We need a small robot that balances on two wheels and uses a smartphone as its brain, for our learning experiments. We'll build about 20 a year for ourselves. The phone is 133.9 x 68.7 x 9.1 mm, weighs 139 g and has a Micro-USB socket in the middle of its lower edge. Its cameras and motion sensors are the robot's senses, so keep the cameras and the whole screen clear, and let us take the phone out by hand. The software also needs the travel of each wheel in steps of 2 mm or finer.

While it learns it'll fall over all day, forwards and backwards. It has to get up by itself on the short carpet of our arena, and I'd like that on the lab's smooth floor too. Carpet fibre mustn't stop the wheels. It should reach 0.5 m/s and run for 3 hours, then go and charge without anyone touching it. We already have flat Qi pads, up to 10 mm thick and 70 mm across. Full again overnight is fine.

Keep it under 600 g with the phone. It has to stand in our carrying boxes, which are 200 mm wide, 170 mm deep and 240 mm high inside, cables and all. People will be rough with it: allow for 35 N when somebody pushes the phone in, and 50 N when somebody leans on the top of the body.

---

The hard part is getting up. Balancing needs little torque, but a robot flat on its face needs a lot, so I start there.

The phone stands upright, because its cameras want height and its weight is the pendulum. Its centre comes 112 mm above the axle: 0.139 kg × 0.112 m = 0.0156 kg m. With the rest of the body I reckon on 0.025 kg m. The battery goes at axle height, where it adds almost nothing; 64 g behind the phone would add 0.007, over a quarter more. The boards go upright behind the phone. Flat under the phone they would be 58 mm deep on a base of 43, and would lift the phone by at least 12 mm.

## Getting up with too little torque

Lying at 60 degrees, the body needs 0.025 × 9.81 × sin 60° = 0.21 N m just to be held. A 25 mm gearmotor for each wheel could lift that outright, but at about 100 g apiece in place of 9.5 g the robot would weigh 640 g. I take the small 12 × 10 mm gearmotor, 30:1, and let the robot bounce up on springs.

Its bridge chops at 1 A, which gives 0.035 N m. Through a further 4:1, a wheel gets 0.035 × 4 × 0.96, less 0.027 in its plain bearings: 0.107 N m. Two wheels give 0.21 N m, so nothing is left over for a straight lift. The software has to rock the body on its springs, adding energy at each bounce. For good, a wheel gives 0.025 N m, and the pair holds a steady lean of about 12 degrees.

Each side of the cradle carries an inverted V of an arm with a conical spring at both ends, since it falls either way. The coils are 1.1 mm stainless spring wire and give 0.6 N/mm. They are conical so that the turns nest, which yields 21 mm of travel from 26 mm of length. A pair stores 0.6 × 21² = 265 N mm, or 0.26 J. A fall brings 0.025 × 9.81 × (1 − cos 72°) = 0.17 J even at the deepest tilt I allow, 72 degrees. There the phone's top edge is still 80 mm above the floor.

Longer arms would let it lie less steeply and rise more easily. To lie at 45 degrees, tips at the same height would have to stand over 90 mm out, more than 180 mm in all, and the box is 170 deep. With tips 70 mm out the robot measures 146 mm over the coils.

## A motor longer than the wheel is wide

In line with the axle, outboard of the battery, the motors would add 48 mm of width. With the USB cable's loop that makes about 196 mm, which leaves only 4 mm in the box. So they go inside the wheels. But the motor is 24 mm long plus its shaft, and the wheel is 22 mm wide, so it lies across the wheel with its shaft pointing at the rim. A 10-tooth brass pinion drives 40 crown teeth on a flange inside the rim. A crown gear suits this better than a bevel pair, because a spur pinion needs no exact setting along its shaft.

The rim turns round two fixed acetal discs. A ball bearing with a 45 mm bore is 58 mm outside, which leaves no tyre on a 60 mm wheel. I use dry PTFE rings, 46.8 mm outside, in a filled grade for wear. Grease would collect fibre and foul the encoder. A collar on each ring runs in a lip of the rim, so fibre meets two gaps of about 0.2 mm at a right angle.

A milled aluminium mount holds it all together. It locates the motor, lines up both discs and sets the rim's end float. Two M3 screws clamp its pillars onto brass inserts in the body: 0.3 N m gives about 500 N, with no plastic in the clamped stack to creep. At the 600 g limit a 50 N lean puts 28 N on each wheel, 13 mm out from the inserts, and over the 24 mm between screws that is only 15 N.

For the wheel's travel, two optical sensors read 32 stripes on the rim itself, so gear play doesn't count. That is 128 counts over 188 mm, or 1.5 mm each. One sensor would give 2.9 mm.

## Lying down to charge

The robot backs over the pad and lies down on its rear springs, which takes no power. The body's underside and back therefore stay 11.5 mm above the floor over the pad at every backward tilt up to 72 degrees, except for the lip of a cable grommet, which comes 1.2 mm lower. The receiver sits in a light flap hinged in the back cover. A torsion spring lays it on the pad with 3.4 N mm over 22.7 mm, or 0.15 N, and it folds away in a bounce. A fixed receiver would either stand too far off or take the fall.

The supply is a 5 V, 2.4 A pack with one 18650 cell that can charge while it delivers. Both bridges at their limit, the interface board and the phone's trickle draw 2 + 0.2 + 0.12 = 2.3 A, and the wheels' sensors nearly 0.1 A more, so the pack has nothing to spare. Its voltage must be measured during a rise, and a stronger pack fitted if it sags. A current limiter feeds the phone 0.12 A on the move and 0.5 A at rest.

## Body, cables and building it

At 20 a year the body's plastic parts are printed in ABS. The chassis is one piece, base and cradle together, printed upright so that the phone's slot has clean walls. The wheels' running surfaces are turned, because printed layers don't make a good race. The tyres are moulded in a simple two-plate mould.

The phone slides down onto a fixed plug, held from below by a small keeper. The battery goes in from the rear against a solid wedge in the front wall, and the back cover holds it there. Eight-way ribbons run from the fixed side of each wheel, so there are no slip rings. The USB cable leaves the interface board sideways and loops back through the cover's hood to the plug.

Each wheel is built up on its inner disc. The encoder's trimmers are set before the motor goes in, and the leads are plugged in before the outer disc closes it. Then come the wheels, boards, phone plug, wedge, battery, cover, phone and arms. Four screws free the cover to reach the battery.

## Against the brief

- Phone: met. The window is 63 mm wide for a 61.4 mm screen: 61.4 + 2 × 0.4 = 62.2 mm for the slot's full side play of 0.4 mm, and the rest for errors of the print. At 62 mm a rail could hide 0.1 mm of the screen. The lower lip ends 3.5 mm below the screen, the rear camera clears the back plate, and the phone pulls out upwards.
- Wheel travel: met, 1.5 mm a count as long as the tyre doesn't slip.
- Getting up on carpet: to be tested. I expect it to need a friction of about 0.9.
- Getting up on the smooth floor: missed. At 0.7 or less I expect the tyres to slip and the body to stay some 40 degrees short. Before release the tyres must change to a softer rubber that grips this floor with at least 1.0 in pull tests, as the 0.9 is only my estimate, and getting up must then be tried there. They'll wear faster and pick up more dust, which must be wiped off to keep the grip. The model still has the harder tyres.
- Falling all day: to be tested. The springs can store a fall's energy, but fatigue of their wire, the printed arms and the glued joints still has to be worked out.
- Fibre: to be tested.
- Speed: met. 200 rpm is 0.63 m/s free, and at 0.5 m/s a wheel still has 0.011 × 4 × 0.96, less at most 0.027, or 0.015 N m for balancing.
- Three hours: to be tested. The cell's 10 Wh allows about 2.8 W on average after losses. Electronics and phone take about 2 W; if the motors need more than the rest, the cell must grow.
- Charging: to be tested. About 14 Wh at 5 W, with losses, should take 4 to 6 hours. The springs pass a 70 mm pad with only 2 mm on each side, so the approach must be accurate. How the software steers that closely isn't worked out yet; if it can't, the pad needs guide rails.
- Mass: met, about 460 g by estimate.
- Box: met for size, at 172 × 146 × 209 mm, but with the power off the robot needs packing round it to stay upright, which is still to be designed. The cable loop stands 33 mm outside the right wheel and can snag, so an angled plug or a clip must draw it in.
- 35 N on the phone: to be tested. By calculation the keeper sees 18 MPa, and ABS printed flat bears some 30.
- 50 N on top: to be tested. In the cheeks I get 28 N × 14.5 mm over 29 mm³, or 14 MPa, across the printed layers, before their ribs help. Layers may part at 15 to 20 MPa, so the 2 mm cheeks must be thickened if any crack.

Other trade-offs: gear play and dry bearings leave more than a degree of lost motion, besides the gearbox's own, and some friction that the controller must step over at each reversal. A 20 N pull on the battery should open the bay by about 0.9 mm, also to be tested. The trimmers can't be reached once a wheel is closed. The only stop is the slide switch, apart from the wheels' standby when the USB link drops.

design.py (build123d, millimetres) builds the pieces and their assembly, and ends with product, the parts list, where each made piece names the folder of its shop programs. Its other words: bodies: what moves as one, the first standing still; joins: how the copies of a body hold; joints: a tree, each at 0 in the pose drawn; holds_by: the pair that keeps a setting, or hand, or load; stops: copies that meet at the end of a range; couples: gears, screws, belts and cables; rolls: how it runs on the floor; rocks: how it rocks; springs: their two ends; cables: drawn only; order: each copy with the way it comes from, and how far; show: about six seconds of the product at work; along: threaded on before the wire is fixed; in_place: wound, tied or threaded where it sits; yearly: how many are made in a year; spec: the ratings, loads, sizes and flows of such a product; lead: screwed in along its way; drives: what moves each axis; balances: it walks, flies, swims or balances. Part 1 of 2:

FILE: design.py
"""A two-wheeled inverted pendulum with a motor in each wheel and sprung bumpers to stand up on."""
import math

from build123d import *


# Phone
PHONE_W, PHONE_H, PHONE_T = 68.7, 133.9, 9.1
PHONE_Z = 75.5  # lower edge above the floor
PHONE_ARCH, PHONE_CORNER = 260, 9
BEZEL_W, BEZEL_T = 1.3, 2.5
SCREEN_W, SCREEN_H, SCREEN_UP, SCREEN_T = 61.4, 102.4, 16.5, 1
MICRO_W, MICRO_T, MICRO_L, MICRO_OUT = 6.9, 1.8, 5.4, 1.2  # USB Micro-B shell, and what stays outside the socket
USB_A_W, USB_A_T, USB_A_L, USB_A_IN = 12, 4.5, 12, 9  # USB Standard-A shell, and how far it goes in

# Chassis: the base, with the axle on y = 0
WALL = 2
AXLE_Z = 30
BASE_W, BASE_FRONT, BASE_TOP = 91, -21, 63.5
BASE_BACK = 22
CHEEK_Z, NOSE_Z, NOSE_L, FLOOR_Z, APRON_Z = 13.5, 17, 7, 18.5, 44.5
NOTCH_W, NOTCH_H = 24, 9
BAY_W, BAY_Z = BASE_W - 2 * WALL, FLOOR_Z + WALL
POST_PITCH, POST_D, POST_GAP = 24, 8, 1.5
POST_CLEAR, POST_BOSS = 0.2, 2  # short of the wheel's face, and inside the cheek
CHEEK_RIB_W, CHEEK_RIB_Y = 4, -5.5
FLOOR_RIB_Y, FLOOR_RIB_W, FLOOR_RIB_H = -5, 5, 2.5  # under the battery
RAMP_L, RAMP_W, GUIDE_H = 10, 3.2, 2.8  # the battery's guides
PORT_W, PORT_L = 6.5, 14  # way for the wheel's ribbon socket
WAY_X, WAY_L = 16, 20  # ways for the cables from the bay to the hood
EAR_X, EAR_Y, EAR_Z, EAR_W, EAR_DROP = 32, 4, 15.8, 10, 3  # the back cover's lower screws, under the floor
LUG, LUG_L = 6.5, 8  # corner lugs for the back cover
LUG_AT = [(x * (BAY_W - LUG) / 2, BASE_TOP - WALL - LUG / 2) for x in (-1, 1)]

# Chassis: the cradle
CRADLE_W, CRADLE_T, RAIL_TOP, BACK_TOP = 78, 15, 123.5, 154
WINDOW_W, WINDOW_Z, ROOT_R = 63, 88.5, 2
SLOT_W, SLOT_T, SLOT_LEAD, BACK_T, POCKET_X, POCKET_W = 69.5, 9.8, 0.8, 3, 23, 21
SLOT_BACK = CRADLE_T / 2 - BACK_T
PHONE_Y = SLOT_BACK - SLOT_T
DOCK_Y = PHONE_Y + PHONE_T / 2
DOCK_PLAY, SLOT_RIB_W, SLOT_RIB_TOP = 0.15, 3, 104
KEEPER_L, KEEPER_W, KEEPER_T, KEEPER_SCREWS, DRIVER_HOLE = 24, 12, 3, 18, 5
KEEPER_AT = [(x * KEEPER_SCREWS / 2, 0) for x in (-1, 1)]
TAB_X, TAB_Z = 45, 103.5
VENT_W, VENT_H, VENT_Z = 28, 62, 114
PAD_W, PAD_H, PAD_CORNER, PAD_T, PAD_SUNK, PAD_X, PAD_Z = 10, 26, 2, 2, 0.7, 22, 105  # foam behind the phone

# Bumpers: each spring gives 0.6 N/mm, and its turns nest for 21 mm of travel; a pair stores 0.26 J, and a fall from upright brings 0.15 J
ARM_X, ARM_W, ARM_T, ARM_L, ARM_TOP, ARM_SLOPE, SPRING_SLOPE = 42, 16, 13.5, 43, 119, 25, 14
ARM_SCREW_Z, ARM_SEAT, ARM_WALL, ARM_POCKET_L, ARM_POCKET_AT = 112, 6.5, 2, 31, 23.5
WIRE_D, COIL_R, COIL_STEP, COIL_SHUT, COIL_TURNS = 1.1, 6.1, 0.55, 1.25, 4
COIL_PITCH = 5.6
SPIGOT_D, SPIGOT_L, SPIGOT_LEAD, SPIGOT_IN = 11, 4.5, 0.4, 2
THREAD_PITCH, THREAD_H, THREAD_ROOT, THREAD_CREST, THREAD_TURNS = 1.9, 0.55, 1.2, 0.5, 1.9  # the spigot's thread
REST, BOUNCE = 58, 72  # tilt at which the springs touch the floor, and the furthest that a fall takes it; it lies at 60

# Wheel: z runs outward from the core's inner face, x along the motor's shaft
HUB_X = BASE_W / 2 + POST_GAP
TYRE_D, TYRE_W, TYRE_SIDE_R, SHOULDER_R, SHOULDER_W, CROWN_R, CROWN_W = 60, 20, 26.2, 28.2, 18, 29, 15.5
TREAD_NOTCHES, TREAD_BAND, TREAD_NOTCH_W, TREAD_NOTCH_R = 40, 7.5, 1.9, 26.6
TREAD_RING_AT, TREAD_RING_W, TREAD_RING_H = 2, 0.8, 0.3
CORE_D, CORE_W, PLATE = 47, 22, 2
TYRE_MID = PLATE + TYRE_W / 2
JOURNAL_D, JOURNAL_WALL, JOURNAL_L = 44, 1.1, 3.5  # the cores' spigots for the bearing rings
BUSH_D, BUSH_L, BUSH_PRESS, END_PLAY = 46.8, 3.2, 0.1, 0.08  # pressed on, a ring grows by 0.09 and leaves 0.11 of play
SHIELD_D, SHIELD_T, LIP_BORE, SHIELD_GAP = 49.2, 0.9, 49.6, 0.2  # labyrinth: the ring's collar in the rim's lip
RIM_D, RIM_BORE, RACE_D, RIB_H, RIB_W, STRETCH = 52, 44.6, 47, 0.8, 4, 1.2
RIM_FROM, RIM_TO = PLATE, CORE_W - PLATE
RACE_L, LIP_L = BUSH_L + END_PLAY, SHIELD_T + SHIELD_GAP  # both from the rim's end
FLANGE_BORE, FLANGE_Z, FLANGE_T = 33.2, 6.4, 1.5
STRIPES, STRIPE_R, DISC_D, DISC_T = 32, 20.2, 44.2, 0.5  # 128 counts a turn
PILLAR_D, PILLAR_NOSE, INNER_PILOT, OUTER_PILOT, PILOT_PLAY = 6.6, 1, 5.5, 8, 0.03  # the motor mount's pillars
TIE_AT, TIE_D = [(8.5, -9.7), (-8.5, 9.7)], 4  # its feet, and the screws that hold the cores to it
MOUNT_Z, MOUNT_WALL, MOUNT_GAP, MOUNT_CORNER = 9, 1.2, 15.2, 1.6  # its underside, its face wall and the room between its legs
LEDGE_W, RECESS_CORNER = 1.6, 2.2
DRIVER_D, DRIVER_T, DRIVER_Z = 40.6, 1, 2.6  # the wheel's board
DRIVER_CLEAR, DRIVER_FLOAT = 0.3, 0.1  # round the pillars, and under their shoulders
MOTOR_PLUG_AT, SENSOR_R = (-8.5, -9.5), 18
GUARD_R, GUARD_WALL, GUARD_Z, GUARD_FROM, GUARD_ARC = 18, 1.2, 10.5, 150, 100  # wall between the motor's leads and the gear

# Wheel drive: 30:1 gearmotor, then 10 to 40 on a crown gear, 120:1 in all. The mesh stays free with the rim 0.2 nearer the pinion
MODULE, PINION_TEETH, CROWN_TEETH, SHIFT, PRESSURE = 0.9, 10, 40, 0.3, 20
PINION_BACKLASH, CROWN_BACKLASH, CROWN_FROM, CROWN_TO = 0.05, 0.3, 17.6, 19.8
CROWN_H, CROWN_ROOT_GAP = 1.95, 1
PINION_L, PINION_FACE, PINION_HUB = 7.2, 3.2, 7.2
RATIO = CROWN_TEETH / PINION_TEETH
PINION_D = MODULE * (PINION_TEETH + 2 + 2 * SHIFT)
SET_SCREW_AT = (PINION_L - PINION_FACE) / 2
MOTOR_W, MOTOR_H, GEARBOX_L, CAN_L, CAP_L, TAG_X, TAG_L = 12, 10, 9, 13.5, 1.5, 3.9, 1.5  # N20 gearmotor
SHAFT_D, SHAFT_L, SHAFT_FLAT = 3, 10, 1
MOTOR_L = GEARBOX_L + CAN_L + CAP_L
MOTOR_X, MOTOR_Z, NOSE_D, TAIL_D = 10, 13.9, 4, 5  # the gearbox's face, and the motor's two bearing bosses
MOTOR_SCREWS, GEARBOX_PLATE, NOSE_HOLE = 9, 0.7, 4.05  # the N20's face: two M1.6 holes beside its boss
FACE_HOLES = [(x * MOTOR_SCREWS / 2, 0) for x in (-1, 1)]

# Battery and charging
PACK_L, PACK_H, PACK_X, PACK_FRONT = 70, 22, -41, -23
PACK_DEPTH, OUT_Y, IN_Y = 35, 1, 7.5
PACK_Z, PACK_BACK = BAY_Z + PACK_H / 2, PACK_FRONT + PACK_DEPTH
GRIP_L, GRIP_H, GRIP_T = 9, 16, 7
CLIP_FRONT, CLIP_BACK, CLIP_LAND, CLIP_SLOPE, CLIP_GAP = -22, -8, 1, 45, 0.5  # the clip fills the notch
CLIP_TOP, CLIP_SEAT, CLIP_SCREWS, CLIP_SCREW_Y = 55, 3, 12, -13
CLIP_AT = [(x * CLIP_SCREWS / 2, CLIP_SCREW_Y) for x in (-1, 1)]
PACK_PAD_AT, PACK_PAD_GAP, FINGER_W, FINGER_T, FINGER_L = (-8, 37.5), 1.4, 4, 3, 4  # the cover's hold on the battery
COIL_W, COIL_H, COIL_T, COIL_UP, COIL_SKIN, FERRITE_T = 40, 30, 0.8, 22.7, 0.8, 0.5  # Qi receiver, from the flap's hinge
RECTIFIER_AT, RECTIFIER_L, RECTIFIER_W, RECTIFIER_T = (13, -10), 12, 8, 0.8
CHARGER_H, CHARGER_CLEAR = 10, 1.5  # a flat Qi pad, 8 to 10 thick and up to 70 across, and the least room over it
SILL_R = AXLE_Z - CHARGER_H - CHARGER_CLEAR

# Charging flap: its spring lays it on the pad with 0.15 N, and it folds away in a bounce
FLAP_W, FLAP_L, FLAP_T, FLAP_TAIL, FLAP_SWING = 44, 39.5, 3.5, 5, 24
HINGE_UP, HINGE_IN, KNUCKLE_R, HINGE_BOSS_R, HINGE_PLAY = 5, 2.5, 2.3, 4.2, 0.4
PIN_D, PIN_L, PIN_HOLE = 2, 86.5, 2.4
TORSION_WIRE, TORSION_R, TORSION_PITCH, TORSION_TURNS, TORSION_LEG, TORSION_PRELOAD = 0.4, 1.3, 0.45, 6, 6, 45  # 3.4 to 5.2 N mm
TORSION_ANGLE, TORSION_GROOVE = 360 * TORSION_TURNS + 180 - FLAP_SWING, 4.6

# Boards behind the cradle: x runs to the left, y up from BOARD_Z, z to the rear
BOARD_W, BOARD_H, BOARD_T, BOARD_Z, BOARD_EDGE, STANDOFF, STANDOFF_D = 74, 58, 1.6, 94, 3.5, 2.5, 6
BOARD_Y = CRADLE_T / 2 + STANDOFF
BOARD_HOLES = [(x * (BOARD_W / 2 - BOARD_EDGE), y * (BOARD_H / 2 - BOARD_EDGE)) for x in (-1, 1) for y in (-1, 1)]
RIBBON_X, RIBBON_Y, SWITCH_AT, SUPPLY_AT, LAMP_AT, FEED_AT = 19, -24, (0, -22), (-26.5, -16.5), (12, -16), (9.3, -24.5)
IOIO_W, IOIO_H, IOIO_Y, IOIO_USB = 70, 30, 5.5, -9  # interface board
PITCH, HEADER_PINS, HEADER_ROWS, HEADER_X, HEADER_H = 2.54, 20, 25.4, 6, 2.5
HEADER_AT = [(HEADER_X, IOIO_Y + y * HEADER_ROWS / 2) for y in (-1, 1)]
WAYS, WAY_PITCH, MATCH_L, MATCH_W, MATCH_H, RIBBON_UP = 8, 1.27, 12.3, 5, 4, 3.1  # Micro-MaTch
MATCH_PINS = [((k % 2 - 0.5) * PITCH, ((WAYS - 1) / 2 - k) * WAY_PITCH) for k in range(WAYS)]
MATCH_KEY = (0.53, 5.85)
RIBBON_TURNS = [(-RIBBON_X, -90), (RIBBON_X, 90)]  # right and left socket, each with pin 1 toward the middle
RIBBON_NETS = ["+5V", "GND", "IN1", "IN2", "FAULT", "STBY", "A", "B"]
SWITCH_L, SWITCH_W, SWITCH_H, SWITCH_PITCH, KNOB, KNOB_H, THROW = 12.7, 6.6, 6.4, 4.7, 3.8, 9, 2.4  # the knob stands 3 out of the cover
XH_W, XH_L, XH_H, XH_PITCH, XH_MOUTH, XH_OUT = 7.4, 11.5, 6.1, 2.5, 9.2, 2  # JST XH, side entry
SH_L, SH_W, SH_H, SH_OUT, SH_OFFSET = 4, 2.9, 4.25, 2, 0.45  # JST SH, top entry
PLUG_W, PLUG_T, PLUG_L, RELIEF_D, RELIEF_L = 10, 6, 14, 5.2, 4  # moulded grip of the USB cable, from the socket's mouth
CHARGE_L, PINCH = 7, 0.03  # the charging plug's grip; how tight a plug sits in its socket

# Back cover
HOOD_TOP, HOOD_WALL = 83, 1.6
FLANGE_FROM = 42
USB_EXIT, SUPPLY_EXIT = (9.6, 19.5), (37.5, 12)  # in the hood's roof, and up the skirt
GROMMET_HOLE, GROMMET_BORE, GROMMET_D, GROMMET_LIP = 6, 3.5, 9, 1.2
LEAD_NOTCH_L, LEAD_NOTCH_W, SWITCH_HOLE, LAMP_HOLE = 8.8, 3.2, (8, 5.5), 3
STRAP_W, STRAP_T, PAIR_D = 2.5, 1, 2.8  # cable tie round the supply pair

# Fasteners
LEAD_IN, FIT = 0.3, 0.2  # chamfer of pins, seats and bores; play of a printed fit
TAP_D, TAP_L, BOARD_SCREW_L, TAP_PILOT, TAP_CLEAR, TAP_HEAD = 2.2, 9.5, 6.5, 1.7, 2.5, 4.2  # ST2.2
M3, M3_CLEAR, M3_HEAD, INSERT_D, INSERT_L = 3, 3.4, 6, 4, 4
WASHER_D, WASHER_BORE, WASHER_T = 7, 3.2, 0.5  # ISO 7089 and DIN 137 for M3
M2, M2_CORE, M2_CLEAR, M2_SINK, M2_THREAD, CORE_SCREW_L = 2, 1.6, 2.4, 4.48, 5, 6
M1_6, M1_6_CLEAR, MOTOR_SCREW_L = 1.6, 1.8, 2
WHEEL_SCREW_L, ARM_SCREW_L, SET_SCREW_D, SET_SCREW_L = 20, 12, 2, 2.5
WHEEL_SEAT = WHEEL_SCREW_L - PILLAR_NOSE - INSERT_L

LOW = (Align.CENTER, Align.MIN)
ON = (Align.CENTER, Align.CENTER, Align.MIN)
UNDER = (Align.CENTER, Align.CENTER, Align.MAX)
PILLARS = [(0, POST_PITCH / 2), (0, -POST_PITCH / 2)]


def upright(y):
    """A sketch plane at y with x and z as its axes; its normal points to the front."""
    return Plane.XZ.offset(-y)


def skirt_plane(depth=0):
    """The slope of the robot's back, which lies level at the bottom of a bounce, or a plane so deep inside it. Its normal points inward, its y up from the axle."""
    inward = Vector(0, 0, 1).rotate(Axis.X, BOUNCE)
    return Plane(Vector(0, 0, AXLE_Z) - inward * (SILL_R - depth), x_dir=(1, 0, 0), z_dir=inward)


def hinge_plane():
    """The flap's hinge, with the axes of the skirt."""
    return Plane(skirt_plane(HINGE_IN).location * Pos(0, HINGE_UP))


def clear_of_charger(depth=0):
    """A side view of all that passes over the charger at any tilt, or what lies so deep inside it: a sill round the axle, and the skirt's slope."""
    radius = SILL_R - depth
    corner = Vector(radius * math.tan(math.radians(BOUNCE / 2)), AXLE_Z - radius)
    top = corner + Vector(BACK_TOP, 0).rotate(Axis.Z, BOUNCE)
    with BuildSketch(Plane.YZ, mode=Mode.PRIVATE) as side:
        Polygon((2 * BASE_FRONT, corner.Y), corner, top, (2 * BASE_FRONT, top.Y), align=None)
        fillet(side.vertices().sort_by_distance(corner)[0], radius)
    return side.sketch


def phone_outline():
    """Straight sides, arched ends and round corners, standing on the origin."""
    with BuildSketch() as outline:
        Rectangle(PHONE_W, PHONE_H, align=LOW)
        for y in (PHONE_ARCH, PHONE_H - PHONE_ARCH):
            with Locations((0, y)):
                Circle(PHONE_ARCH, mode=Mode.INTERSECT)
        fillet([v for v in outline.vertices() if abs(v.X) > PHONE_W / 4], PHONE_CORNER)
    return outline.sketch


def make_chassis():
    with BuildPart() as chassis:
        # Base: cheeks, floor and top round the battery bay
        with BuildSketch(upright(BASE_BACK)):
            with Locations((0, CHEEK_Z)):
                Rectangle(BASE_W, BASE_TOP - CHEEK_Z, align=LOW)
                Rectangle(BAY_W, FLOOR_Z - CHEEK_Z, align=LOW, mode=Mode.SUBTRACT)
            with Locations((0, BAY_Z)):
                Rectangle(BAY_W, BASE_TOP - WALL - BAY_Z, align=LOW, mode=Mode.SUBTRACT)
        extrude(amount=BASE_BACK - BASE_FRONT)
        with BuildSketch(Plane.YZ):
            Polygon((BASE_FRONT, CHEEK_Z), (BASE_FRONT + NOSE_L, CHEEK_Z), (BASE_FRONT, NOSE_Z), align=None)
        extrude(amount=BASE_W / 2, both=True, mode=Mode.SUBTRACT)
        # The cheeks are rounded at the rear to clear the charger, and the floor ends inside the back cover's sill
        extrude(clear_of_charger(), amount=BASE_W / 2, both=True, mode=Mode.INTERSECT)
        with BuildSketch(Plane.YZ):
            with Locations((0, FLOOR_Z)):
                Rectangle(BASE_BACK, WALL, align=Align.MIN)
            with Locations((0, AXLE_Z)):
                Circle(SILL_R - WALL - FIT, mode=Mode.SUBTRACT)
            with Locations((PACK_BACK + FIT, FLOOR_Z)):
                Rectangle(WALL, WALL, align=Align.MIN)
        extrude(amount=BAY_W / 2, both=True, mode=Mode.SUBTRACT)
        # Apron, notched under the phone's plug
        with BuildSketch(upright(BASE_FRONT + WALL)):
            with Locations((0, APRON_Z)):
                Rectangle(BAY_W, BASE_TOP - APRON_Z, align=LOW)
                Rectangle(NOTCH_W, NOTCH_H, align=LOW, mode=Mode.SUBTRACT)
        extrude(amount=WALL)
        # Cradle, with a tab on each side for a bumper
        with BuildSketch(upright(CRADLE_T / 2)):
            with Locations((0, BASE_TOP)):
                Rectangle(CRADLE_W, RAIL_TOP - BASE_TOP, align=LOW)
            with Locations((0, TAB_Z)):
                Rectangle(2 * TAB_X, RAIL_TOP - TAB_Z, align=LOW)
        extrude(amount=CRADLE_T)
        fillet(chassis.edges().sort_by_distance((0, -CRADLE_T / 2, BASE_TOP))[0], ROOT_R)
        with BuildSketch(upright(CRADLE_T / 2)):
            with Locations((0, RAIL_TOP)):
                Rectangle(CRADLE_W, BACK_TOP - RAIL_TOP, align=LOW)
        extrude(amount=BACK_T)
        # Phone slot: its floor follows the phone's arched edge
        with BuildSketch(upright(SLOT_BACK)):
            with Locations((0, PHONE_Z + PHONE_ARCH)):
                Circle(PHONE_ARCH)
            Rectangle(SLOT_W, BACK_TOP, align=LOW, mode=Mode.INTERSECT)
        extrude(amount=SLOT_T, mode=Mode.SUBTRACT)
        mouth = chassis.edges().filter_by(Axis.Y).filter_by_position(Axis.Z, RAIL_TOP, RAIL_TOP)
        chamfer([e for e in mouth if abs(abs(e.center().X) - SLOT_W / 2) < 0.01], SLOT_LEAD)
        with BuildSketch(upright(PHONE_Y)):
            with Locations((0, WINDOW_Z)):
                Rectangle(WINDOW_W, RAIL_TOP - WINDOW_Z, align=LOW)
        extrude(amount=CRADLE_T, mode=Mode.SUBTRACT)
        # Two ribs low in the slot centre the phone over its plug
        with BuildSketch(upright(DOCK_Y)):
            Polygon((SLOT_W / 2, PHONE_Z), (SLOT_W / 2, SLOT_RIB_TOP + WALL), (PHONE_W / 2 + DOCK_PLAY, SLOT_RIB_TOP), (PHONE_W / 2 + DOCK_PLAY, PHONE_Z), align=None)
            mirror(about=Plane.YZ)
        extrude(amount=SLOT_RIB_W / 2, both=True)
        # A window in the back plate lets the phone's heat out
        with BuildSketch(upright(SLOT_BACK)):
            with Locations((0, VENT_Z)):
                RectangleRounded(VENT_W, VENT_H, 2 * WALL)
        extrude(amount=-BACK_T, mode=Mode.SUBTRACT)
        # Seats of the foam pads
        with BuildSketch(upright(SLOT_BACK)):
            with Locations((-PAD_X, PAD_Z), (PAD_X, PAD_Z)):
                RectangleRounded(PAD_W + 2 * FIT, PAD_H + 2 * FIT, PAD_CORNER)
        extrude(amount=-PAD_SUNK, mode=Mode.SUBTRACT)
        # The cradle's foot is hollowed from the bay
        with BuildSketch(Plane.XY.offset(BASE_TOP - WALL)):
            with Locations([(x * POCKET_X, PHONE_Y + SLOT_T / 2) for x in (-1, 1)]):
                RectangleRounded(POCKET_W, SLOT_T, WALL)
        extrude(amount=PHONE_Z - BASE_TOP, mode=Mode.SUBTRACT)
        # The phone docks on a plug that sits in a pocket under a lip; a driver reaches its keeper through the floor
        dock = Plane((0, DOCK_Y, BASE_TOP - WALL), x_dir=(1, 0, 0), z_dir=(0, 0, 1))
        with BuildSketch(dock):
            RectangleRounded(PLUG_W + 2 * DOCK_PLAY, PLUG_T + 2 * DOCK_PLAY, 2)
        extrude(amount=PLUG_L - MICRO_OUT + DOCK_PLAY, mode=Mode.SUBTRACT)
        chamfer(chassis.edges(Select.LAST).group_by(Axis.Z)[0], LEAD_IN)
        with Locations(dock):
            Box(MICRO_W + 4 * FIT, MICRO_T + 4 * FIT, PLUG_L + 1, align=ON, mode=Mode.SUBTRACT)
            with Locations(KEEPER_AT):
                Cylinder(TAP_PILOT / 2, TAP_L - WALL, align=ON, mode=Mode.SUBTRACT)
        with Locations((0, DOCK_Y, BAY_Z)), Locations(KEEPER_AT):
            Hole(DRIVER_HOLE / 2, WALL)
        # A block behind the notch seats the battery's clip; a driver reaches its screws through the floor
        with BuildSketch(upright(CLIP_BACK)), Locations((0, CLIP_TOP)):
            Rectangle(NOTCH_W, BASE_TOP - CLIP_TOP, align=LOW)
        extrude(amount=CLIP_BACK - BASE_FRONT)
        with Locations((0, 0, CLIP_TOP)), Locations(CLIP_AT):
            Cylinder(TAP_PILOT / 2, TAP_L - CLIP_SEAT + 0.6, align=ON, mode=Mode.SUBTRACT)
        with Locations((0, 0, BAY_Z)), Locations(CLIP_AT):
            Hole(DRIVER_HOLE / 2, WALL)
        # Ways for the two ribbons, the USB cable and the phone's feed
        with BuildSketch(Plane.XY.offset(BASE_TOP - WALL)):
            with Locations((-WAY_X, BASE_BACK), (WAY_X, BASE_BACK)):
                RectangleRounded(WAY_L, 2 * PORT_W, WALL)
        extrude(amount=WALL, mode=Mode.SUBTRACT)
        # Lugs for the back cover and standoffs for the breakout board
        with BuildSketch(upright(BASE_BACK)):
            with Locations(LUG_AT):
                Rectangle(LUG, LUG)
                Circle(TAP_PILOT / 2, mode=Mode.SUBTRACT)
        extrude(amount=LUG_L)
        with BuildSketch(upright(EAR_Y)), Locations((-EAR_X, 0), (EAR_X, 0)):
            with Locations((0, CHEEK_Z)):
                Rectangle(LUG, FLOOR_Z - CHEEK_Z, align=LOW)
            with Locations((0, EAR_Z)):
                Circle(TAP_PILOT / 2, mode=Mode.SUBTRACT)
        extrude(amount=LUG_L)
        with BuildSketch(upright(BOARD_Y)):
            with Locations([(x, BOARD_Z + y) for x, y in BOARD_HOLES]):
                Circle(STANDOFF_D / 2)
        extrude(amount=STANDOFF)
        with Locations(Plane((0, BOARD_Y, BOARD_Z), x_dir=(1, 0, 0), z_dir=(0, 1, 0))), Locations(BOARD_HOLES):
            Hole(TAP_PILOT / 2, STANDOFF + BACK_T)
        # A rib stiffens each cheek beside the wheel's posts
        with BuildSketch(Plane.XY.offset(BAY_Z)):
            with Locations((BAY_W / 2, CHEEK_RIB_Y - CHEEK_RIB_W / 2)):
                Polygon((0, -RAMP_L), (0, CHEEK_RIB_W), (-POST_BOSS, CHEEK_RIB_W), (-POST_BOSS, 0), align=None)
            mirror(about=Plane.YZ)
        extrude(amount=BASE_TOP - WALL - BAY_Z)
        # A rib under the floor takes the battery's push when it wedges under the clip
        with BuildSketch(upright(FLOOR_RIB_Y)), Locations((0, FLOOR_Z - FLOOR_RIB_H)):
            Rectangle(BAY_W, FLOOR_RIB_H, align=LOW)
        extrude(amount=FLOOR_RIB_W)
        # Two flared ribs on the floor steer the battery in from the rear
        with BuildSketch(Plane.XY.offset(BAY_Z)):
            mouth = PACK_BACK - RAMP_L
            with Locations((PACK_X + PACK_L + FIT, mouth)):
                Polygon((0, -WALL), (WALL, -WALL), (WALL, 0), (RAMP_W + WALL, RAMP_L), (RAMP_W, RAMP_L), (0, 0), align=None)
            Polygon((-BAY_W / 2, CHEEK_RIB_Y), (PACK_X - FIT, CHEEK_RIB_Y), (PACK_X - FIT, mouth), (-BAY_W / 2, PACK_BACK), align=None)
        extrude(amount=GUIDE_H)
        for side in (-1, 1):
            # Two posts carry each wheel: a pillar of its motor mount enters each and bears on the insert, which ends 0.5 inside the boss. Its socket passes between them
            face = Plane((side * (HUB_X - POST_CLEAR), 0, AXLE_Z), x_dir=(0, side, 0), z_dir=(side, 0, 0))
            reach = POST_GAP - POST_CLEAR + WALL + POST_BOSS
            with BuildSketch(face):
                with Locations(PILLARS):
                    Circle(POST_D / 2)
            extrude(amount=-reach)
            with Locations(face), Locations(PILLARS):
                CounterBoreHole(INSERT_D / 2, (INNER_PILOT + FIT) / 2, PILLAR_NOSE - POST_CLEAR, reach)
                Hole(M3_CLEAR / 2, reach + 1)
            with BuildSketch(face):
                RectangleRounded(PORT_W, PORT_L, 1)
            extrude(amount=-reach, mode=Mode.SUBTRACT)
            with Locations(Plane((side * TAB_X, 0, ARM_SCREW_Z), z_dir=(side, 0, 0))):
                Hole(INSERT_D / 2, INSERT_L + 2)
    return chassis.part


def arm_shoulder(way):
    """Where the back of a leg begins, and the way it runs."""
    return Vector(way * CRADLE_T / 2, ARM_TOP - ARM_SCREW_Z, ARM_W / 2), Vector(way, 0).rotate(Axis.Z, -way * ARM_SLOPE)


def arm_ends():
    """Where the two springs stand on a bumper arm, facing along their axes."""
    ends = []
    for way in (-1, 1):
        shoulder, leg = arm_shoulder(way)
        along = Vector(way, 0).rotate(Axis.Z, -way * SPRING_SLOPE)
        middle = shoulder + leg * ARM_L + along.rotate(Axis.Z, -way * 90) * (ARM_T / 2)
        ends.append(Plane(middle + Vector(0, 0, SPIGOT_IN), x_dir=(0, 0, -way), z_dir=along))
    return ends


def make_bumper_arm():
    """An inverted V about its screw, lying on its outer face."""
    spigot, start = SPIGOT_D / 2, (WIRE_D - THREAD_PITCH) / 2
    with BuildPart() as thread:
        with BuildLine():
            Helix(THREAD_PITCH, THREAD_TURNS * THREAD_PITCH, spigot, center=(0, 0, start))
        with BuildSketch(Plane.XZ), Locations((spigot, start)):
            Polygon((-0.2, -THREAD_ROOT / 2 - 0.1), (THREAD_H, -THREAD_CREST / 2), (THREAD_H, THREAD_CREST / 2), (-0.2, THREAD_ROOT / 2 + 0.1), align=None)
        sweep(is_frenet=True)
    with BuildPart() as arm:
        with BuildSketch():
            with BuildLine():
                top = Line((0, ARM_TOP - ARM_SCREW_Z), (CRADLE_T / 2, ARM_TOP - ARM_SCREW_Z))
                back = PolarLine(top @ 1, ARM_L, -ARM_SLOPE)
                end = PolarLine(back @ 1, ARM_T, -SPRING_SLOPE - 90)
                belly = Line(end @ 1, (CRADLE_T / 2, TAB_Z - ARM_SCREW_Z))
                Line(belly @ 1, (0, TAB_Z - ARM_SCREW_Z))
                mirror(about=Plane.YZ)  # the rear leg is like the front one
            make_face()
        extrude(amount=ARM_W)
        for end in arm_ends():
            with BuildSketch(end):
                Circle(spigot)
            extrude(amount=SPIGOT_L)
            chamfer(arm.faces().sort_by_distance(end.origin + end.z_dir * SPIGOT_L)[0].edges(), SPIGOT_LEAD)
            # The spring's first turn screws onto a coarse thread, which runs out into the arm
            add(end.location * thread.part)
        # Each leg is hollowed from below, to keep the weight low
        for way in (-1, 1):
            shoulder, leg = arm_shoulder(way)
            down = leg.rotate(Axis.Z, -way * 90)
            with BuildSketch(Plane(shoulder + leg * ARM_POCKET_AT + down * ARM_WALL, x_dir=leg, z_dir=down)):
                RectangleRounded(ARM_POCKET_L, ARM_W - 2 * ARM_WALL, WALL)
            extrude(amount=ARM_T, mode=Mode.SUBTRACT)
        # The notch over the cradle's tab keeps the arm from turning
        with BuildSketch(Plane.XY.offset(ARM_W)):
            Rectangle(CRADLE_T + FIT, 2 * ARM_T)
        extrude(amount=ARM_X - TAB_X, mode=Mode.SUBTRACT)
        chamfer(arm.edges(Select.LAST).group_by(Axis.Z)[-1], LEAD_IN)
        with Locations(Plane.XY.rotated((180, 0, 0))):
            CounterBoreHole(M3_CLEAR / 2, WASHER_D / 2 + LEAD_IN, ARM_SEAT, ARM_W)
    return arm.part


def coil_halves():
    """Radius and pitch of each half turn: a turn for the spigot's thread, the cone, and a shut half turn for the floor."""
    cone = [(COIL_R + COIL_STEP * (k + 1), COIL_PITCH) for k in range(2 * COIL_TURNS)]
    return [(COIL_R, THREAD_PITCH)] * 2 + cone + [(cone[-1][0], COIL_SHUT)]


def make_bumper_spring():
    points, way = [Vector(COIL_R, 0, WIRE_D / 2)], 1
    for radius, pitch in coil_halves():
        centre = points[-1] - Vector(way * radius, 0, 0)
        points += [centre + Vector(way * radius, 0, pitch * a / 360).rotate(Axis.Z, a) for a in range(20, 181, 20)]
        way = -way
    with BuildPart() as spring:
        with BuildLine():
            path = Spline(points)
        with BuildSketch(Plane(path @ 0, z_dir=path % 0)):
            Circle(WIRE_D / 2)
        sweep(is_frenet=True)
    return spring.part


def make_phone_pad():
    with BuildPart() as pad:
        with BuildSketch():
            RectangleRounded(PAD_W, PAD_H, PAD_CORNER)
        extrude(amount=PAD_T)
    return pad.part


def make_battery_clip():
    """A solid wedge in the apron's notch, over the battery's round front. It bears up against the chassis, and its tongue stands behind the apron.
    It reaches 4.4 down the battery, and under a pull of 20 N the bay opens by 0.9."""
    radius, notch_top, under = PACK_H / 2, APRON_Z + NOTCH_H - FIT, BAY_Z + PACK_H + CLIP_GAP
    touch = Vector(PACK_FRONT + radius, PACK_Z) + Vector(0, radius).rotate(Axis.Z, CLIP_SLOPE)
    slope, tongue = math.tan(math.radians(CLIP_SLOPE)), BASE_FRONT + WALL + FIT
    tip = touch + Vector(1, slope) * (CLIP_FRONT + CLIP_LAND - touch.X)
    heel = touch + Vector(1 / slope, 1) * (under - touch.Y)
    with BuildPart() as clip:
        with BuildSketch(Plane.YZ) as section:
            Polygon((CLIP_FRONT, tip.Y), tip, heel, (CLIP_BACK, under), (CLIP_BACK, CLIP_TOP), (tongue, CLIP_TOP), (tongue, notch_top), (CLIP_FRONT, notch_top), align=None)
            chamfer(section.vertices().sort_by_distance((CLIP_BACK, under))[0], 1)
            fillet(section.vertices().sort_by_distance((CLIP_FRONT, notch_top))[0], 1)
        extrude(amount=NOTCH_W / 2 - FIT, both=True)
        with Locations((0, 0, CLIP_TOP - CLIP_SEAT)), Locations(CLIP_AT):
            Cylinder(TAP_CLEAR / 2, CLIP_SEAT, align=ON, mode=Mode.SUBTRACT)
            Cylinder(DRIVER_HOLE / 2, CLIP_TOP - CLIP_SEAT - tip.Y, align=UNDER, mode=Mode.SUBTRACT)
    return clip.part


def make_plug_keeper():
    """A fork under the phone's plug, which takes the push of docking"""
    with BuildPart() as keeper:
        with BuildSketch():
            RectangleRounded(KEEPER_L, KEEPER_W, WALL)
            with Locations((0, KEEPER_W / 2)):
                SlotCenterToCenter(KEEPER_W, RELIEF_D + FIT, rotation=90, mode=Mode.SUBTRACT)
            with Locations(KEEPER_AT):
                Circle(TAP_CLEAR / 2, mode=Mode.SUBTRACT)
        extrude(amount=-KEEPER_T)
    return keeper.part


def make_back_cover():
    """Shuts the bay and holds the battery against its clip. Its hood guards the plugs, and its skirt carries the charging flap."""
    hood_l, hood_z, back = BASE_BACK - CRADLE_T / 2, BASE_TOP + FIT, BASE_BACK + WALL
    hinge, recess, floor = hinge_plane(), FLAP_W / 2 + HINGE_PLAY, FLAP_T - HINGE_IN
    across = Plane(hinge.origin, x_dir=hinge.y_dir, z_dir=hinge.x_dir)
    with BuildPart() as cover:
        # The skirt slopes in between the cheeks and curls round the floor's end; two ears reach under the floor
        with BuildSketch(Plane.YZ):
            with Locations((0, FLOOR_Z)):
                Rectangle(back, BASE_TOP - FLOOR_Z, align=Align.MIN)
        extrude(amount=BAY_W / 2 - FIT, both=True)
        extrude(clear_of_charger(WALL), amount=BASE_W / 2, both=True, mode=Mode.SUBTRACT)
        for x in (-EAR_X, EAR_X):
            with BuildSketch(Plane.YZ.offset(x)):
                Polygon((EAR_Y, EAR_Z - EAR_DROP), (back, EAR_Z - EAR_DROP), (back, FLOOR_Z), (PACK_BACK, FLOOR_Z), (PACK_BACK, FLOOR_Z - FIT), (EAR_Y, FLOOR_Z - FIT), align=None)
            extrude(amount=EAR_W / 2, both=True)
            with BuildSketch(upright(EAR_Y + WALL)), Locations((x, FLOOR_Z)):
                Rectangle(DRIVER_HOLE, 3 * EAR_DROP, align=(Align.CENTER, Align.MAX))
            extrude(amount=-back, mode=Mode.SUBTRACT)
            with Locations(upright(EAR_Y)), Locations((x, EAR_Z)):
                Hole(TAP_CLEAR / 2, WALL)
        # The back, with holes for its screws, the switch and the lamp
        with BuildSketch(upright(BASE_BACK)):
            with Locations((0, FLANGE_FROM)):
                Rectangle(BASE_W, HOOD_TOP - FLANGE_FROM, align=LOW)
            with Locations(LUG_AT):
                Circle(TAP_CLEAR / 2, mode=Mode.SUBTRACT)
            with Locations((-SWITCH_AT[0], BOARD_Z + SWITCH_AT[1])):
                RectangleRounded(*SWITCH_HOLE, 1, mode=Mode.SUBTRACT)
            with Locations((-LAMP_AT[0], BOARD_Z + LAMP_AT[1])):
                Circle(LAMP_HOLE / 2, mode=Mode.SUBTRACT)
        extrude(amount=-WALL)
        # A wall behind the flap, a seat for the battery's foam pad, and two fingers over the battery
        with BuildSketch(Plane.YZ):
            wall = skirt_plane(FLAP_T + HOOD_WALL)
            foot, top = (Vector(wall.origin.Y, wall.origin.Z) + Vector(1, math.tan(math.radians(BOUNCE))) * (y - wall.origin.Y) for y in (PACK_BACK + HINGE_PLAY, back))
            Polygon((foot.X, BAY_Z + 1), (back, BAY_Z + 1), top, foot, align=None)
        extrude(amount=recess + HOOD_WALL, both=True)
        with BuildSketch(upright(PACK_BACK + PACK_PAD_GAP)), Locations(PACK_PAD_AT):
            Rectangle(PAD_H, PAD_W + 1)
        extrude(amount=PACK_BACK + PACK_PAD_GAP - back)
        for x in (-1, 1):
            with BuildSketch(Plane.YZ.offset(x * (recess + FINGER_W / 2))), Locations((PACK_BACK - FINGER_L, BAY_Z + PACK_H + FIT)):
                Polygon((0, 1), (1, 0), (back - PACK_BACK + FINGER_L, 0), (back - PACK_BACK + FINGER_L, FINGER_T), (0, FINGER_T), align=None)
            extrude(amount=FINGER_W / 2, both=True)
        with BuildSketch(across):
            Circle(HINGE_BOSS_R)
        extrude(amount=recess + FINGER_W, both=True)
        extrude(clear_of_charger(), amount=BASE_W, both=True, mode=Mode.INTERSECT)
        # The flap's recess, its hinge, a groove for its spring and a window for the receiver's leads
        with BuildSketch(across):
            with Locations((-FLAP_TAIL - 1, floor)):
                Rectangle(FLAP_L + FLAP_TAIL, 2 * FLAP_T, align=(Align.MIN, Align.MAX))
            Circle(KNUCKLE_R + HINGE_PLAY)
        extrude(amount=recess, both=True, mode=Mode.SUBTRACT)
        with BuildSketch(across):
            Circle(PIN_HOLE / 2)
        extrude(amount=BAY_W / 2, both=True, mode=Mode.SUBTRACT)
        with BuildSketch(hinge):
            Rectangle(TORSION_GROOVE, TORSION_LEG + 1, align=LOW)
        extrude(amount=TORSION_R + TORSION_WIRE / 2, mode=Mode.SUBTRACT)
        with BuildSketch(hinge), Locations((RECTIFIER_AT[0], COIL_UP + RECTIFIER_AT[1])):
            RectangleRounded(RECTIFIER_L + 1, RECTIFIER_W + 2, 2)
        extrude(amount=FLAP_T, mode=Mode.SUBTRACT)
        # The hood
        with BuildSketch(upright(BASE_BACK)):
            with Locations((0, hood_z)):
                Rectangle(BASE_W, HOOD_TOP - hood_z, align=LOW)
                Rectangle(BASE_W - 2 * HOOD_WALL, HOOD_TOP - HOOD_WALL - hood_z, align=LOW, mode=Mode.SUBTRACT)
        extrude(amount=hood_l)
        # Room for the breakout board, and a notch for the supply leads
        with BuildSketch(upright(BOARD_Y + BOARD_T + 0.5)):
            with Locations((0, HOOD_TOP)):
                Rectangle(BOARD_W + 1, 2 * HOOD_WALL)
        extrude(amount=hood_l, mode=Mode.SUBTRACT)
        with BuildSketch(Plane.YZ.offset(BASE_W / 2)):
            with Locations((CRADLE_T / 2, BOARD_Z + SUPPLY_AT[1])):
                SlotOverall(2 * LEAD_NOTCH_L, LEAD_NOTCH_W)
        extrude(amount=-HOOD_WALL, mode=Mode.SUBTRACT)
        # Seats of the two grommets; the cables slip in from the edge with their plugs on
        with Locations((*USB_EXIT, HOOD_TOP)):
            Cylinder(GROMMET_D / 2 + WALL, WALL, align=UNDER)
        with BuildSketch(Plane.XY.offset(HOOD_TOP - WALL)), Locations(USB_EXIT):
            Circle(GROMMET_D / 2 + WALL)
            with Locations((0, BASE_BACK - USB_EXIT[1])):
                Rectangle(2 * GROMMET_D, GROMMET_D, align=LOW, mode=Mode.INTERSECT)
        extrude(amount=-GROMMET_LIP - WALL)
        with Locations((*USB_EXIT, HOOD_TOP - WALL)):
            Cylinder(GROMMET_D / 2 + LEAD_IN, GROMMET_LIP + 2 * FIT, align=UNDER, mode=Mode.SUBTRACT)
        for plane, at, turn in ((Plane.XY.offset(HOOD_TOP - WALL), USB_EXIT, -90), (skirt_plane(), SUPPLY_EXIT, 0)):
            with BuildSketch(plane), Locations(Location(at, turn)):
                Circle(GROMMET_HOLE / 2)
                Rectangle(GROMMET_D, GROMMET_BORE, align=(Align.MIN, Align.CENTER))
            extrude(amount=WALL, mode=Mode.SUBTRACT)
    return cover.part


def make_charging_flap():
    """A tray for the receiver, about its hinge, with its thin face toward -z. Its tail stops it when it is out"""
    inner, swing = FLAP_T - HINGE_IN, math.radians(FLAP_SWING)
    tail = lambda y: (y, (inner + y * math.sin(swing)) / math.cos(swing))
    with BuildPart() as flap:
        with BuildSketch(Plane.YZ) as section:
            Polygon((-FLAP_TAIL, -HINGE_IN), (FLAP_L, -HINGE_IN), (FLAP_L, inner), (0, inner), tail(0), tail(-FLAP_TAIL), align=None)
            chamfer(section.vertices().sort_by_distance((FLAP_L, -HINGE_IN))[0], 0.8)
            Circle(KNUCKLE_R)
            Circle(PIN_HOLE / 2, mode=Mode.SUBTRACT)
        extrude(amount=FLAP_W / 2, both=True)
        with BuildSketch(Plane.XY.offset(COIL_SKIN - HINGE_IN)), Locations((0, COIL_UP)):
            RectangleRounded(COIL_W + 2 * FIT, COIL_H + 2 * FIT, 2)
        extrude(amount=FLAP_T, mode=Mode.SUBTRACT)
        # The spring lies in a gap of the knuckle, with one leg on its floor
        with BuildSketch(Plane.XY.offset(-TORSION_R - TORSION_WIRE / 2)), Locations((0, -FLAP_TAIL)):
            Rectangle(TORSION_GROOVE, FLAP_TAIL + COIL_UP, align=LOW)
        extrude(amount=FLAP_T + KNUCKLE_R, mode=Mode.SUBTRACT)
    return flap.part


def make_flap_pin():
    """Captive between the cheeks"""
    with BuildPart() as pin:
        Cylinder(PIN_D / 2, PIN_L)
        chamfer(pin.edges().filter_by(GeomType.CIRCLE), LEAD_IN)
    return pin.part


def torsion_tips():
    """The ends of the flap spring's legs: the one on the cover, then the one on the flap."""
    rise = TORSION_PITCH * TORSION_ANGLE / 360
    return Vector(TORSION_R, -TORSION_LEG, -rise / 2), Vector(TORSION_R, TORSION_LEG, rise / 2).rotate(Axis.Z, TORSION_ANGLE)


def make_flap_spring():
    """A torsion spring that winds tighter as the flap folds"""
    start, end = torsion_tips()
    with BuildPart() as spring:
        with BuildLine():
            coil = Helix(TORSION_PITCH, end.Z - start.Z, TORSION_R, center=(0, 0, start.Z))
        with BuildSketch(Plane(coil @ 0, z_dir=coil % 0)):
            Circle(TORSION_WIRE / 2)
        sweep(is_frenet=True)
        for face in spring.faces().filter_by(GeomType.PLANE):
            tip = min((start, end), key=lambda v: abs(v.Z - face.center().Z))
            extrude(face, amount=TORSION_LEG, dir=tip - face.center())
    return spring.part


def make_tyre():
    bore, crown = (RIM_D - STRETCH) / 2, TYRE_D / 2
    with BuildPart() as tyre:
        with BuildSketch(Plane.XZ):
            with BuildLine():
                Polyline((CROWN_R, CROWN_W / 2), (SHOULDER_R, SHOULDER_W / 2), (TYRE_SIDE_R, TYRE_W / 2), (bore + LEAD_IN, TYRE_W / 2),
                         (bore, TYRE_W / 2 - LEAD_IN), (bore, RIB_W / 2 + RIB_H), (bore - RIB_H, RIB_W / 2), (bore - RIB_H, 0))
                mirror(about=Plane.XZ)
                ThreePointArc((CROWN_R, CROWN_W / 2), (crown, 0), (CROWN_R, -CROWN_W / 2))
            make_face()
            with Locations((crown, -TREAD_RING_AT), (crown, TREAD_RING_AT)):
                Polygon((-TREAD_RING_H, 0), (0, -TREAD_RING_W / 2), (0, TREAD_RING_W / 2), align=None, mode=Mode.SUBTRACT)
        revolve(axis=Axis.Z)
        # Wedge notches cut each shoulder into blocks
        with BuildPart(mode=Mode.PRIVATE) as notch:
            for z, root, width in ((TREAD_BAND / 2, crown - 0.8, TREAD_NOTCH_W / 2), (TYRE_W / 2 + 0.1, TREAD_NOTCH_R, TREAD_NOTCH_W)):
                with BuildSketch(Plane.XY.offset(z)):
                    Polygon((root, -width * 0.4), (crown + 1, -width * 0.65), (crown + 1, width * 0.65), (root, width * 0.4), align=None)
            loft(ruled=True)
        with PolarLocations(0, TREAD_NOTCHES), Locations(Rot(0, 0, 0), Rot(180, 0, 0)):
            add(notch.part, mode=Mode.SUBTRACT)
    return tyre.part


def flank_angle(radius):
    """Half the angle that a pinion tooth covers at this radius, in radians."""
    involute, pressure = lambda a: math.tan(a) - a, math.radians(PRESSURE)
    pitch_r = MODULE * PINION_TEETH / 2
    thickness = MODULE * (math.pi / 2 + 2 * SHIFT * math.tan(pressure)) - PINION_BACKLASH
    return thickness / (2 * pitch_r) + involute(pressure) - involute(math.acos(min(pitch_r * math.cos(pressure) / radius, 1)))


def crown_section(radius):
    """A crown tooth at this radius is the tooth of the rack that rolls on the pinion there."""
    rolling = radius / RATIO
    slope = math.tan(math.acos(MODULE * PINION_TEETH / 2 * math.cos(math.radians(PRESSURE)) / rolling))
    half = math.pi * radius / CROWN_TEETH - rolling * flank_angle(rolling) - CROWN_BACKLASH / 2
    root, tip = FLANGE_Z + FLANGE_T, FLANGE_Z + FLANGE_T + CROWN_H
    low, high = (half + (MOTOR_Z - rolling - z) * slope for z in (root, tip))
    return (-low, root), (low, root), (high, tip), (-high, tip)


def make_geared_rim():
    """Each end overlaps a bearing ring: its race takes the weight, its shoulder the thrust, and its lip runs round the ring's collar."""
    outside, lip, race, flange_top = RIM_D / 2, LIP_BORE / 2, RACE_D / 2, FLANGE_Z + FLANGE_T
    with BuildPart() as rim:
        with BuildSketch(Plane.XZ) as section:
            Polygon((race, RIM_FROM + LIP_L), (lip, RIM_FROM + LIP_L), (lip, RIM_FROM), (outside, RIM_FROM),
                    (outside, TYRE_MID - RIB_W / 2 - RIB_H), (outside - RIB_H, TYRE_MID - RIB_W / 2),
                    (outside - RIB_H, TYRE_MID + RIB_W / 2), (outside, TYRE_MID + RIB_W / 2 + RIB_H), (outside, RIM_TO), (lip, RIM_TO), (lip, RIM_TO - LIP_L),
                    (race, RIM_TO - LIP_L), (race, RIM_TO - RACE_L), (RIM_BORE / 2, RIM_TO - RACE_L), (RIM_BORE / 2, flange_top), (FLANGE_BORE / 2, flange_top),
                    (FLANGE_BORE / 2, FLANGE_Z), (RIM_BORE / 2, FLANGE_Z), (RIM_BORE / 2, RIM_FROM + RACE_L), (race, RIM_FROM + RACE_L), align=None)
            ends = section.vertices().group_by(Axis.Y)
            chamfer([ends[k].sort_by(Axis.X)[side] for k, side in ((0, -1), (1, 0), (-2, 0), (-1, -1))], LEAD_IN)
        revolve(axis=Axis.Z)
        with BuildPart(mode=Mode.PRIVATE) as tooth:
            for radius in (CROWN_FROM, (CROWN_FROM + CROWN_TO) / 2, CROWN_TO):
                with BuildSketch(Plane.YZ.offset(radius)):
                    Polygon(*crown_section(radius), align=None)
            loft()
            # The gaps run down to the flange with parallel sides, below where the pinion bears
            with Locations([Location((0, 0), side * 180 / CROWN_TEETH) for side in (-1, 1)]):
                Box(RIM_D, CROWN_ROOT_GAP, CORE_W, mode=Mode.SUBTRACT)
        with PolarLocations(0, CROWN_TEETH):
            add(tooth.part)
    return rim.part


def make_bearing_ring():
    """A dry plain bearing, pressed onto a core; the rim runs on its outside and its end. Its collar covers the race and runs in the rim's lip,
    so that fibre and grit meet two gaps of 0.2 or less, at a right angle. All four are alike."""
    with BuildPart() as ring:
        Cylinder(SHIELD_D / 2, SHIELD_T, align=ON)
        Cylinder(BUSH_D / 2, BUSH_L, align=ON)
        Hole((JOURNAL_D - BUSH_PRESS) / 2)
        faces = ring.faces().sort_by(Axis.Z)
        chamfer(faces[-1].outer_wire().edges() + faces[0].inner_wires()[0].edges(), LEAD_IN)
    return ring.part


def make_encoder_ring():
    """Bright fingers; the black rim shows between them."""
    half = 90 / STRIPES
    with BuildPart() as ring:
        with BuildSketch():
            Circle(DISC_D / 2)
            Circle(FLANGE_BORE / 2, mode=Mode.SUBTRACT)
            with PolarLocations(0, STRIPES):
                Polygon(*[Vector(r, 0).rotate(Axis.Z, a) for r, a in ((1, -half), (STRIPE_R, -half), (STRIPE_R, half), (1, half))], align=None, mode=Mode.SUBTRACT)
        extrude(amount=DISC_T)
    return ring.part

def make_inner_core():
    """The fixed disc toward the cheek. Its spigot carries a bearing ring, reaches past it and shields the encoder; the wheel's board lies on the ledge inside."""
    with BuildPart() as core:
        Cylinder(CORE_D / 2, PLATE, align=ON)
        Cylinder(JOURNAL_D / 2, PLATE + JOURNAL_L, align=ON)
        ends = core.faces().sort_by(Axis.Z)
        chamfer(ends[0].edges() + ends[-1].edges(), LEAD_IN)
        for z, radius in ((DRIVER_Z, JOURNAL_D / 2 - JOURNAL_WALL), (PLATE, JOURNAL_D / 2 - JOURNAL_WALL - LEDGE_W)):
            with Locations((0, 0, z)):
                Cylinder(radius, JOURNAL_L, align=ON, mode=Mode.SUBTRACT)
        with Locations((0, 0, PLATE)), Locations(PILLARS):
            CounterSinkHole(INNER_PILOT / 2, INNER_PILOT / 2 + LEAD_IN, PLATE, 90)
        with Locations(TIE_AT), Locations(Rot(180, 0, 0)):
            CounterSinkHole(M2_CLEAR / 2, M2_SINK / 2, PLATE, 90)
        with BuildSketch():
            RectangleRounded(PORT_W, PORT_L, MOUNT_CORNER)
        extrude(amount=PLATE, mode=Mode.SUBTRACT)
    return core.part


def outer_recess():
    """The hollow of the outer core: all inside the spigot but the wall that keeps the motor's leads from the crown teeth."""
    with BuildSketch(mode=Mode.PRIVATE) as recess:
        Circle(JOURNAL_D / 2 - JOURNAL_WALL)
        Polygon((0, 0), *[Vector(CORE_D, 0).rotate(Axis.Z, GUARD_FROM + a) for a in (0, GUARD_ARC)], align=None, mode=Mode.SUBTRACT)
        Circle(GUARD_R)
        corners = [v for v in recess.vertices() if v.X < 0 and math.hypot(v.X, v.Y) > GUARD_R + 1]
        fillet(corners, RECESS_CORNER)
    return recess.sketch


def make_outer_core():
    """The fixed disc that shuts the wheel and carries the other bearing ring"""
    under = CORE_W - PLATE
    with BuildPart() as core:
        with Locations((0, 0, CORE_W)):
            Cylinder(CORE_D / 2, PLATE, align=UNDER)
            Cylinder(JOURNAL_D / 2, PLATE + JOURNAL_L, align=UNDER)
            ends = core.faces().sort_by(Axis.Z)
            chamfer(ends[0].edges() + ends[-1].edges(), LEAD_IN)
            Cylinder(GUARD_R + GUARD_WALL, CORE_W - GUARD_Z, align=UNDER)
        extrude(Pos(0, 0, under) * outer_recess(), amount=under, dir=(0, 0, -1), mode=Mode.SUBTRACT)
        with Locations((0, 0, under)), Locations(PILLARS), Locations(Rot(180, 0, 0)):
            CounterSinkHole(OUTER_PILOT / 2, OUTER_PILOT / 2 + LEAD_IN, PLATE, 90)
        with Locations((0, 0, CORE_W)), Locations(TIE_AT):
            CounterSinkHole(M2_CLEAR / 2, M2_SINK / 2, PLATE, 90)
    return core.part


def mount_outline():
    """A fork round the gearbox, with an eye for each pillar; one leg runs on to the rear foot."""
    inside, outside, face = MOUNT_GAP / 2, POST_PITCH / 2, MOTOR_X + MOUNT_WALL
    eye, rear = outside - inside, TIE_AT[1][0] - TIE_D / 2 - 2 * FIT
    with BuildSketch(mode=Mode.PRIVATE) as outline:
        with BuildLine():
            Polyline((-eye, outside), (rear, outside), (rear, inside), (MOTOR_X, inside), (MOTOR_X, -inside), (0, -inside))
            CenterArc(PILLARS[1], eye, 90, 270)
            Polyline((eye, -outside), (face, -outside), (face, outside), (eye, outside))
            CenterArc(PILLARS[0], eye, 0, 180)
        make_face()
        fillet([v for v in outline.vertices() if abs(v.X) > 1], MOUNT_CORNER)
    return outline.sketch


def make_motor_mount():
    """The wheel's frame
    The gearbox is piloted in its face wall and screwed to it. Its height sets the rim's end float, its pillars line up the two cores,
    and the wheel screws clamp the pillars to the chassis's inserts with no plastic between."""
    top = CORE_W - PLATE
    with BuildPart() as mount:
        extrude(Pos(0, 0, MOUNT_Z) * mount_outline(), amount=top - MOUNT_Z, dir=(0, 0, 1))
        with Locations((0, 0, top)), Locations(PILLARS):
            Cylinder((OUTER_PILOT - PILOT_PLAY) / 2, PLATE, align=ON)
        with Locations((0, 0, MOUNT_Z)):
            with Locations(PILLARS):
                Cylinder(PILLAR_D / 2, MOUNT_Z - DRIVER_Z - DRIVER_T - DRIVER_FLOAT, align=UNDER)
                Cylinder((INNER_PILOT - PILOT_PLAY) / 2, MOUNT_Z + PILLAR_NOSE, align=UNDER)
            with Locations(TIE_AT):
                Cylinder(TIE_D / 2, MOUNT_Z - PLATE, align=UNDER)
        ends = mount.edges().group_by(Axis.Z)
        chamfer(ends[0] + ends[-1], LEAD_IN)
        with Locations((0, 0, CORE_W)), Locations(PILLARS):
            CounterBoreHole(M3_CLEAR / 2, M3_HEAD / 2, CORE_W - WHEEL_SEAT)
        # Each foot is drilled through, and tapped from both ends
        with Locations((0, 0, top)), Locations(TIE_AT):
            Hole(M2_CORE / 2)
            Hole(M2 / 2, M2_THREAD)
        with Locations((0, 0, PLATE)), Locations(TIE_AT):
            Cylinder(M2 / 2, M2_THREAD, align=ON, mode=Mode.SUBTRACT)
        with BuildSketch(Plane.YZ.offset(MOTOR_X)), Locations((0, MOTOR_Z)):
            Circle(NOSE_HOLE / 2)
            with Locations(FACE_HOLES):
                Circle(M1_6_CLEAR / 2)
        extrude(amount=MOUNT_WALL, mode=Mode.SUBTRACT)
    return mount.part


def make_pinion():
    """Hub first, along z; a set screw bears on the shaft's flat"""
    tip, base = PINION_D / 2, MODULE * PINION_TEETH / 2 * math.cos(math.radians(PRESSURE))
    root = tip - 2.25 * MODULE
    flank = [Vector(r, 0).rotate(Axis.Z, math.degrees(flank_angle(r))) for r in (base + (tip - base) * (k / 5) ** 1.5 for k in range(6))]
    foot = Vector(root, 0).rotate(Axis.Z, math.degrees(flank_angle(base)) + 1)
    with BuildPart() as pinion:
        with BuildSketch(mode=Mode.PRIVATE) as tooth:
            with BuildLine():
                Polyline((0, 0), foot, flank[0])
                Spline(flank)
                RadiusArc(flank[-1], (tip, 0), tip)
                mirror(about=Plane.XZ)
            make_face()
        with BuildSketch(Plane.XY.offset(PINION_L)):
            Circle(root)
            with PolarLocations(0, PINION_TEETH):
                add(tooth.sketch)
        extrude(amount=-PINION_FACE)
        Cylinder(PINION_HUB / 2, PINION_L, align=ON)
        Hole(SHAFT_D / 2)
        chamfer(pinion.edges().group_by(Axis.Z)[0], LEAD_IN)
        with Locations(Plane((0, 0, SET_SCREW_AT), z_dir=(0, 1, 0))):
            Cylinder(SET_SCREW_D / 2, PINION_HUB, align=ON, mode=Mode.SUBTRACT)
    return pinion.part


def make_wheel_board():
    """H-bridge and encoder"""
    with BuildPart() as board:
        with BuildSketch():
            Circle(DRIVER_D / 2)
            with Locations(PILLARS):
                Circle((INNER_PILOT + DRIVER_CLEAR) / 2, mode=Mode.SUBTRACT)
            with Locations(TIE_AT):
                Circle(TIE_D / 2 + DRIVER_CLEAR, mode=Mode.SUBTRACT)
            with Locations([(-x, y) for x, y in MATCH_PINS]):
                Circle(0.4, mode=Mode.SUBTRACT)
            with Locations((-MATCH_KEY[0], MATCH_KEY[1])):
                Circle(0.75, mode=Mode.SUBTRACT)
        extrude(amount=DRIVER_T)
    return board.part


def make_breakout_board():
    """Switch, fuse, clamp diode, the phone's feed and the wheels' sockets; it carries the interface board"""
    with BuildPart() as board:
        with BuildSketch():
            RectangleRounded(BOARD_W, BOARD_H, 3)
            with Locations(BOARD_HOLES):
                Circle(TAP_CLEAR / 2, mode=Mode.SUBTRACT)
            with Locations(HEADER_AT), GridLocations(PITCH, 0, HEADER_PINS, 1):
                Circle(0.5, mode=Mode.SUBTRACT)
            with Locations([Location((x, RIBBON_Y), turn) for x, turn in RIBBON_TURNS]):
                with Locations(MATCH_PINS):
                    Circle(0.4, mode=Mode.SUBTRACT)
                with Locations(MATCH_KEY):
                    Circle(0.75, mode=Mode.SUBTRACT)
            with Locations(SWITCH_AT), GridLocations(SWITCH_PITCH, 0, 3, 1):
                Circle(0.9, mode=Mode.SUBTRACT)
            with Locations(SUPPLY_AT), GridLocations(0, XH_PITCH, 1, 2):
                Circle(0.5, mode=Mode.SUBTRACT)
        extrude(amount=BOARD_T)
    return board.part


# Bought parts

def make_phone():
    """Screen side on z = 0, lower edge on y = 0."""
    outline = phone_outline()
    with BuildPart() as phone:
        extrude(outline, amount=PHONE_T, dir=(0, 0, -1))
        chamfer(phone.faces().sort_by(Axis.Z)[0].edges(), 2)
        add(make_phone_bezel(chamfered=False), mode=Mode.SUBTRACT)
        with Locations((0, SCREEN_UP + SCREEN_H / 2)):
            Box(SCREEN_W, SCREEN_H, SCREEN_T, align=UNDER, mode=Mode.SUBTRACT)
        # Earpiece and front camera
        with BuildSketch():
            with Locations((0, PHONE_H - 2.8)):
                SlotOverall(15, 1.4)
            with Locations((24.5, PHONE_H - 6.5)):
                Circle(1.3)
        extrude(amount=-0.5, mode=Mode.SUBTRACT)
        # Rear camera, flash and loudspeaker
        with BuildSketch(Plane.XY.offset(-PHONE_T)):
            with Locations((21, PHONE_H - 13)):
                Circle(3.5)
            with Locations((21, PHONE_H - 23)):
                Circle(1.8)
            with Locations((-22, 19)):
                SlotOverall(13, 1.5, rotation=90)
        extrude(amount=0.5, mode=Mode.SUBTRACT)
        # Power and volume keys, headphone and USB sockets
        for x, y, length in ((1, PHONE_H - 30, 10), (-1, PHONE_H - 42, 22)):
            with BuildSketch(Plane.YZ.offset(x * PHONE_W / 2)):
                with Locations((y, -PHONE_T / 2)):
                    SlotOverall(length, 2)
            extrude(amount=0.4, both=True)
        with Locations(Plane((-20, PHONE_H, -PHONE_T / 2), z_dir=(0, 1, 0))):
            Hole(1.8, 14)
        with Locations((0, 0, -PHONE_T / 2)):
            Box(MICRO_W, 2 * MICRO_L, MICRO_T, mode=Mode.SUBTRACT)
        with BuildSketch(Plane.XZ), Locations((0, -PHONE_T / 2)):
            Rectangle(MICRO_W + 2 * LEAD_IN, MICRO_T + 2 * LEAD_IN)
        extrude(amount=-2 * LEAD_IN, taper=30, mode=Mode.SUBTRACT)
    return phone.part


def make_phone_bezel(chamfered=True):
    outline = phone_outline()
    with BuildPart() as bezel:
        with BuildSketch():
            add(outline)
            offset(amount=-BEZEL_W, mode=Mode.SUBTRACT)
        extrude(amount=-BEZEL_T)
        if chamfered:
            chamfer(bezel.faces().sort_by(Axis.Z)[-1].outer_wire().edges(), 0.6)
    return bezel.part


def make_phone_display():
    with BuildPart() as display:
        with Locations((0, SCREEN_UP + SCREEN_H / 2)):
            Box(SCREEN_W, SCREEN_H, SCREEN_T, align=UNDER)
    return display.part


def make_battery():
    """The cell lies in the round front, its converter and sockets behind it. The origin is under its left end."""
    with BuildPart() as pack:
        with BuildSketch(Plane.YZ) as section:
            with Locations(((PACK_FRONT + PACK_BACK) / 2, 0)):
                Rectangle(PACK_DEPTH, PACK_H, align=LOW)
            fillet(section.vertices().group_by(Axis.X)[0], PACK_H / 2 - 0.01)
            fillet(section.vertices().group_by(Axis.X)[-1], WALL)
        extrude(amount=PACK_L)
        fillet(pack.faces().filter_by(Axis.X).edges(), 1.2)
        with Locations((PACK_L, OUT_Y, PACK_H / 2)):
            Box(2 * USB_A_IN, USB_A_T, USB_A_W, mode=Mode.SUBTRACT)
        with Locations((PACK_L, IN_Y, PACK_H / 2)):
            Box(2 * MICRO_L, MICRO_T, MICRO_W, mode=Mode.SUBTRACT)
    return pack.part
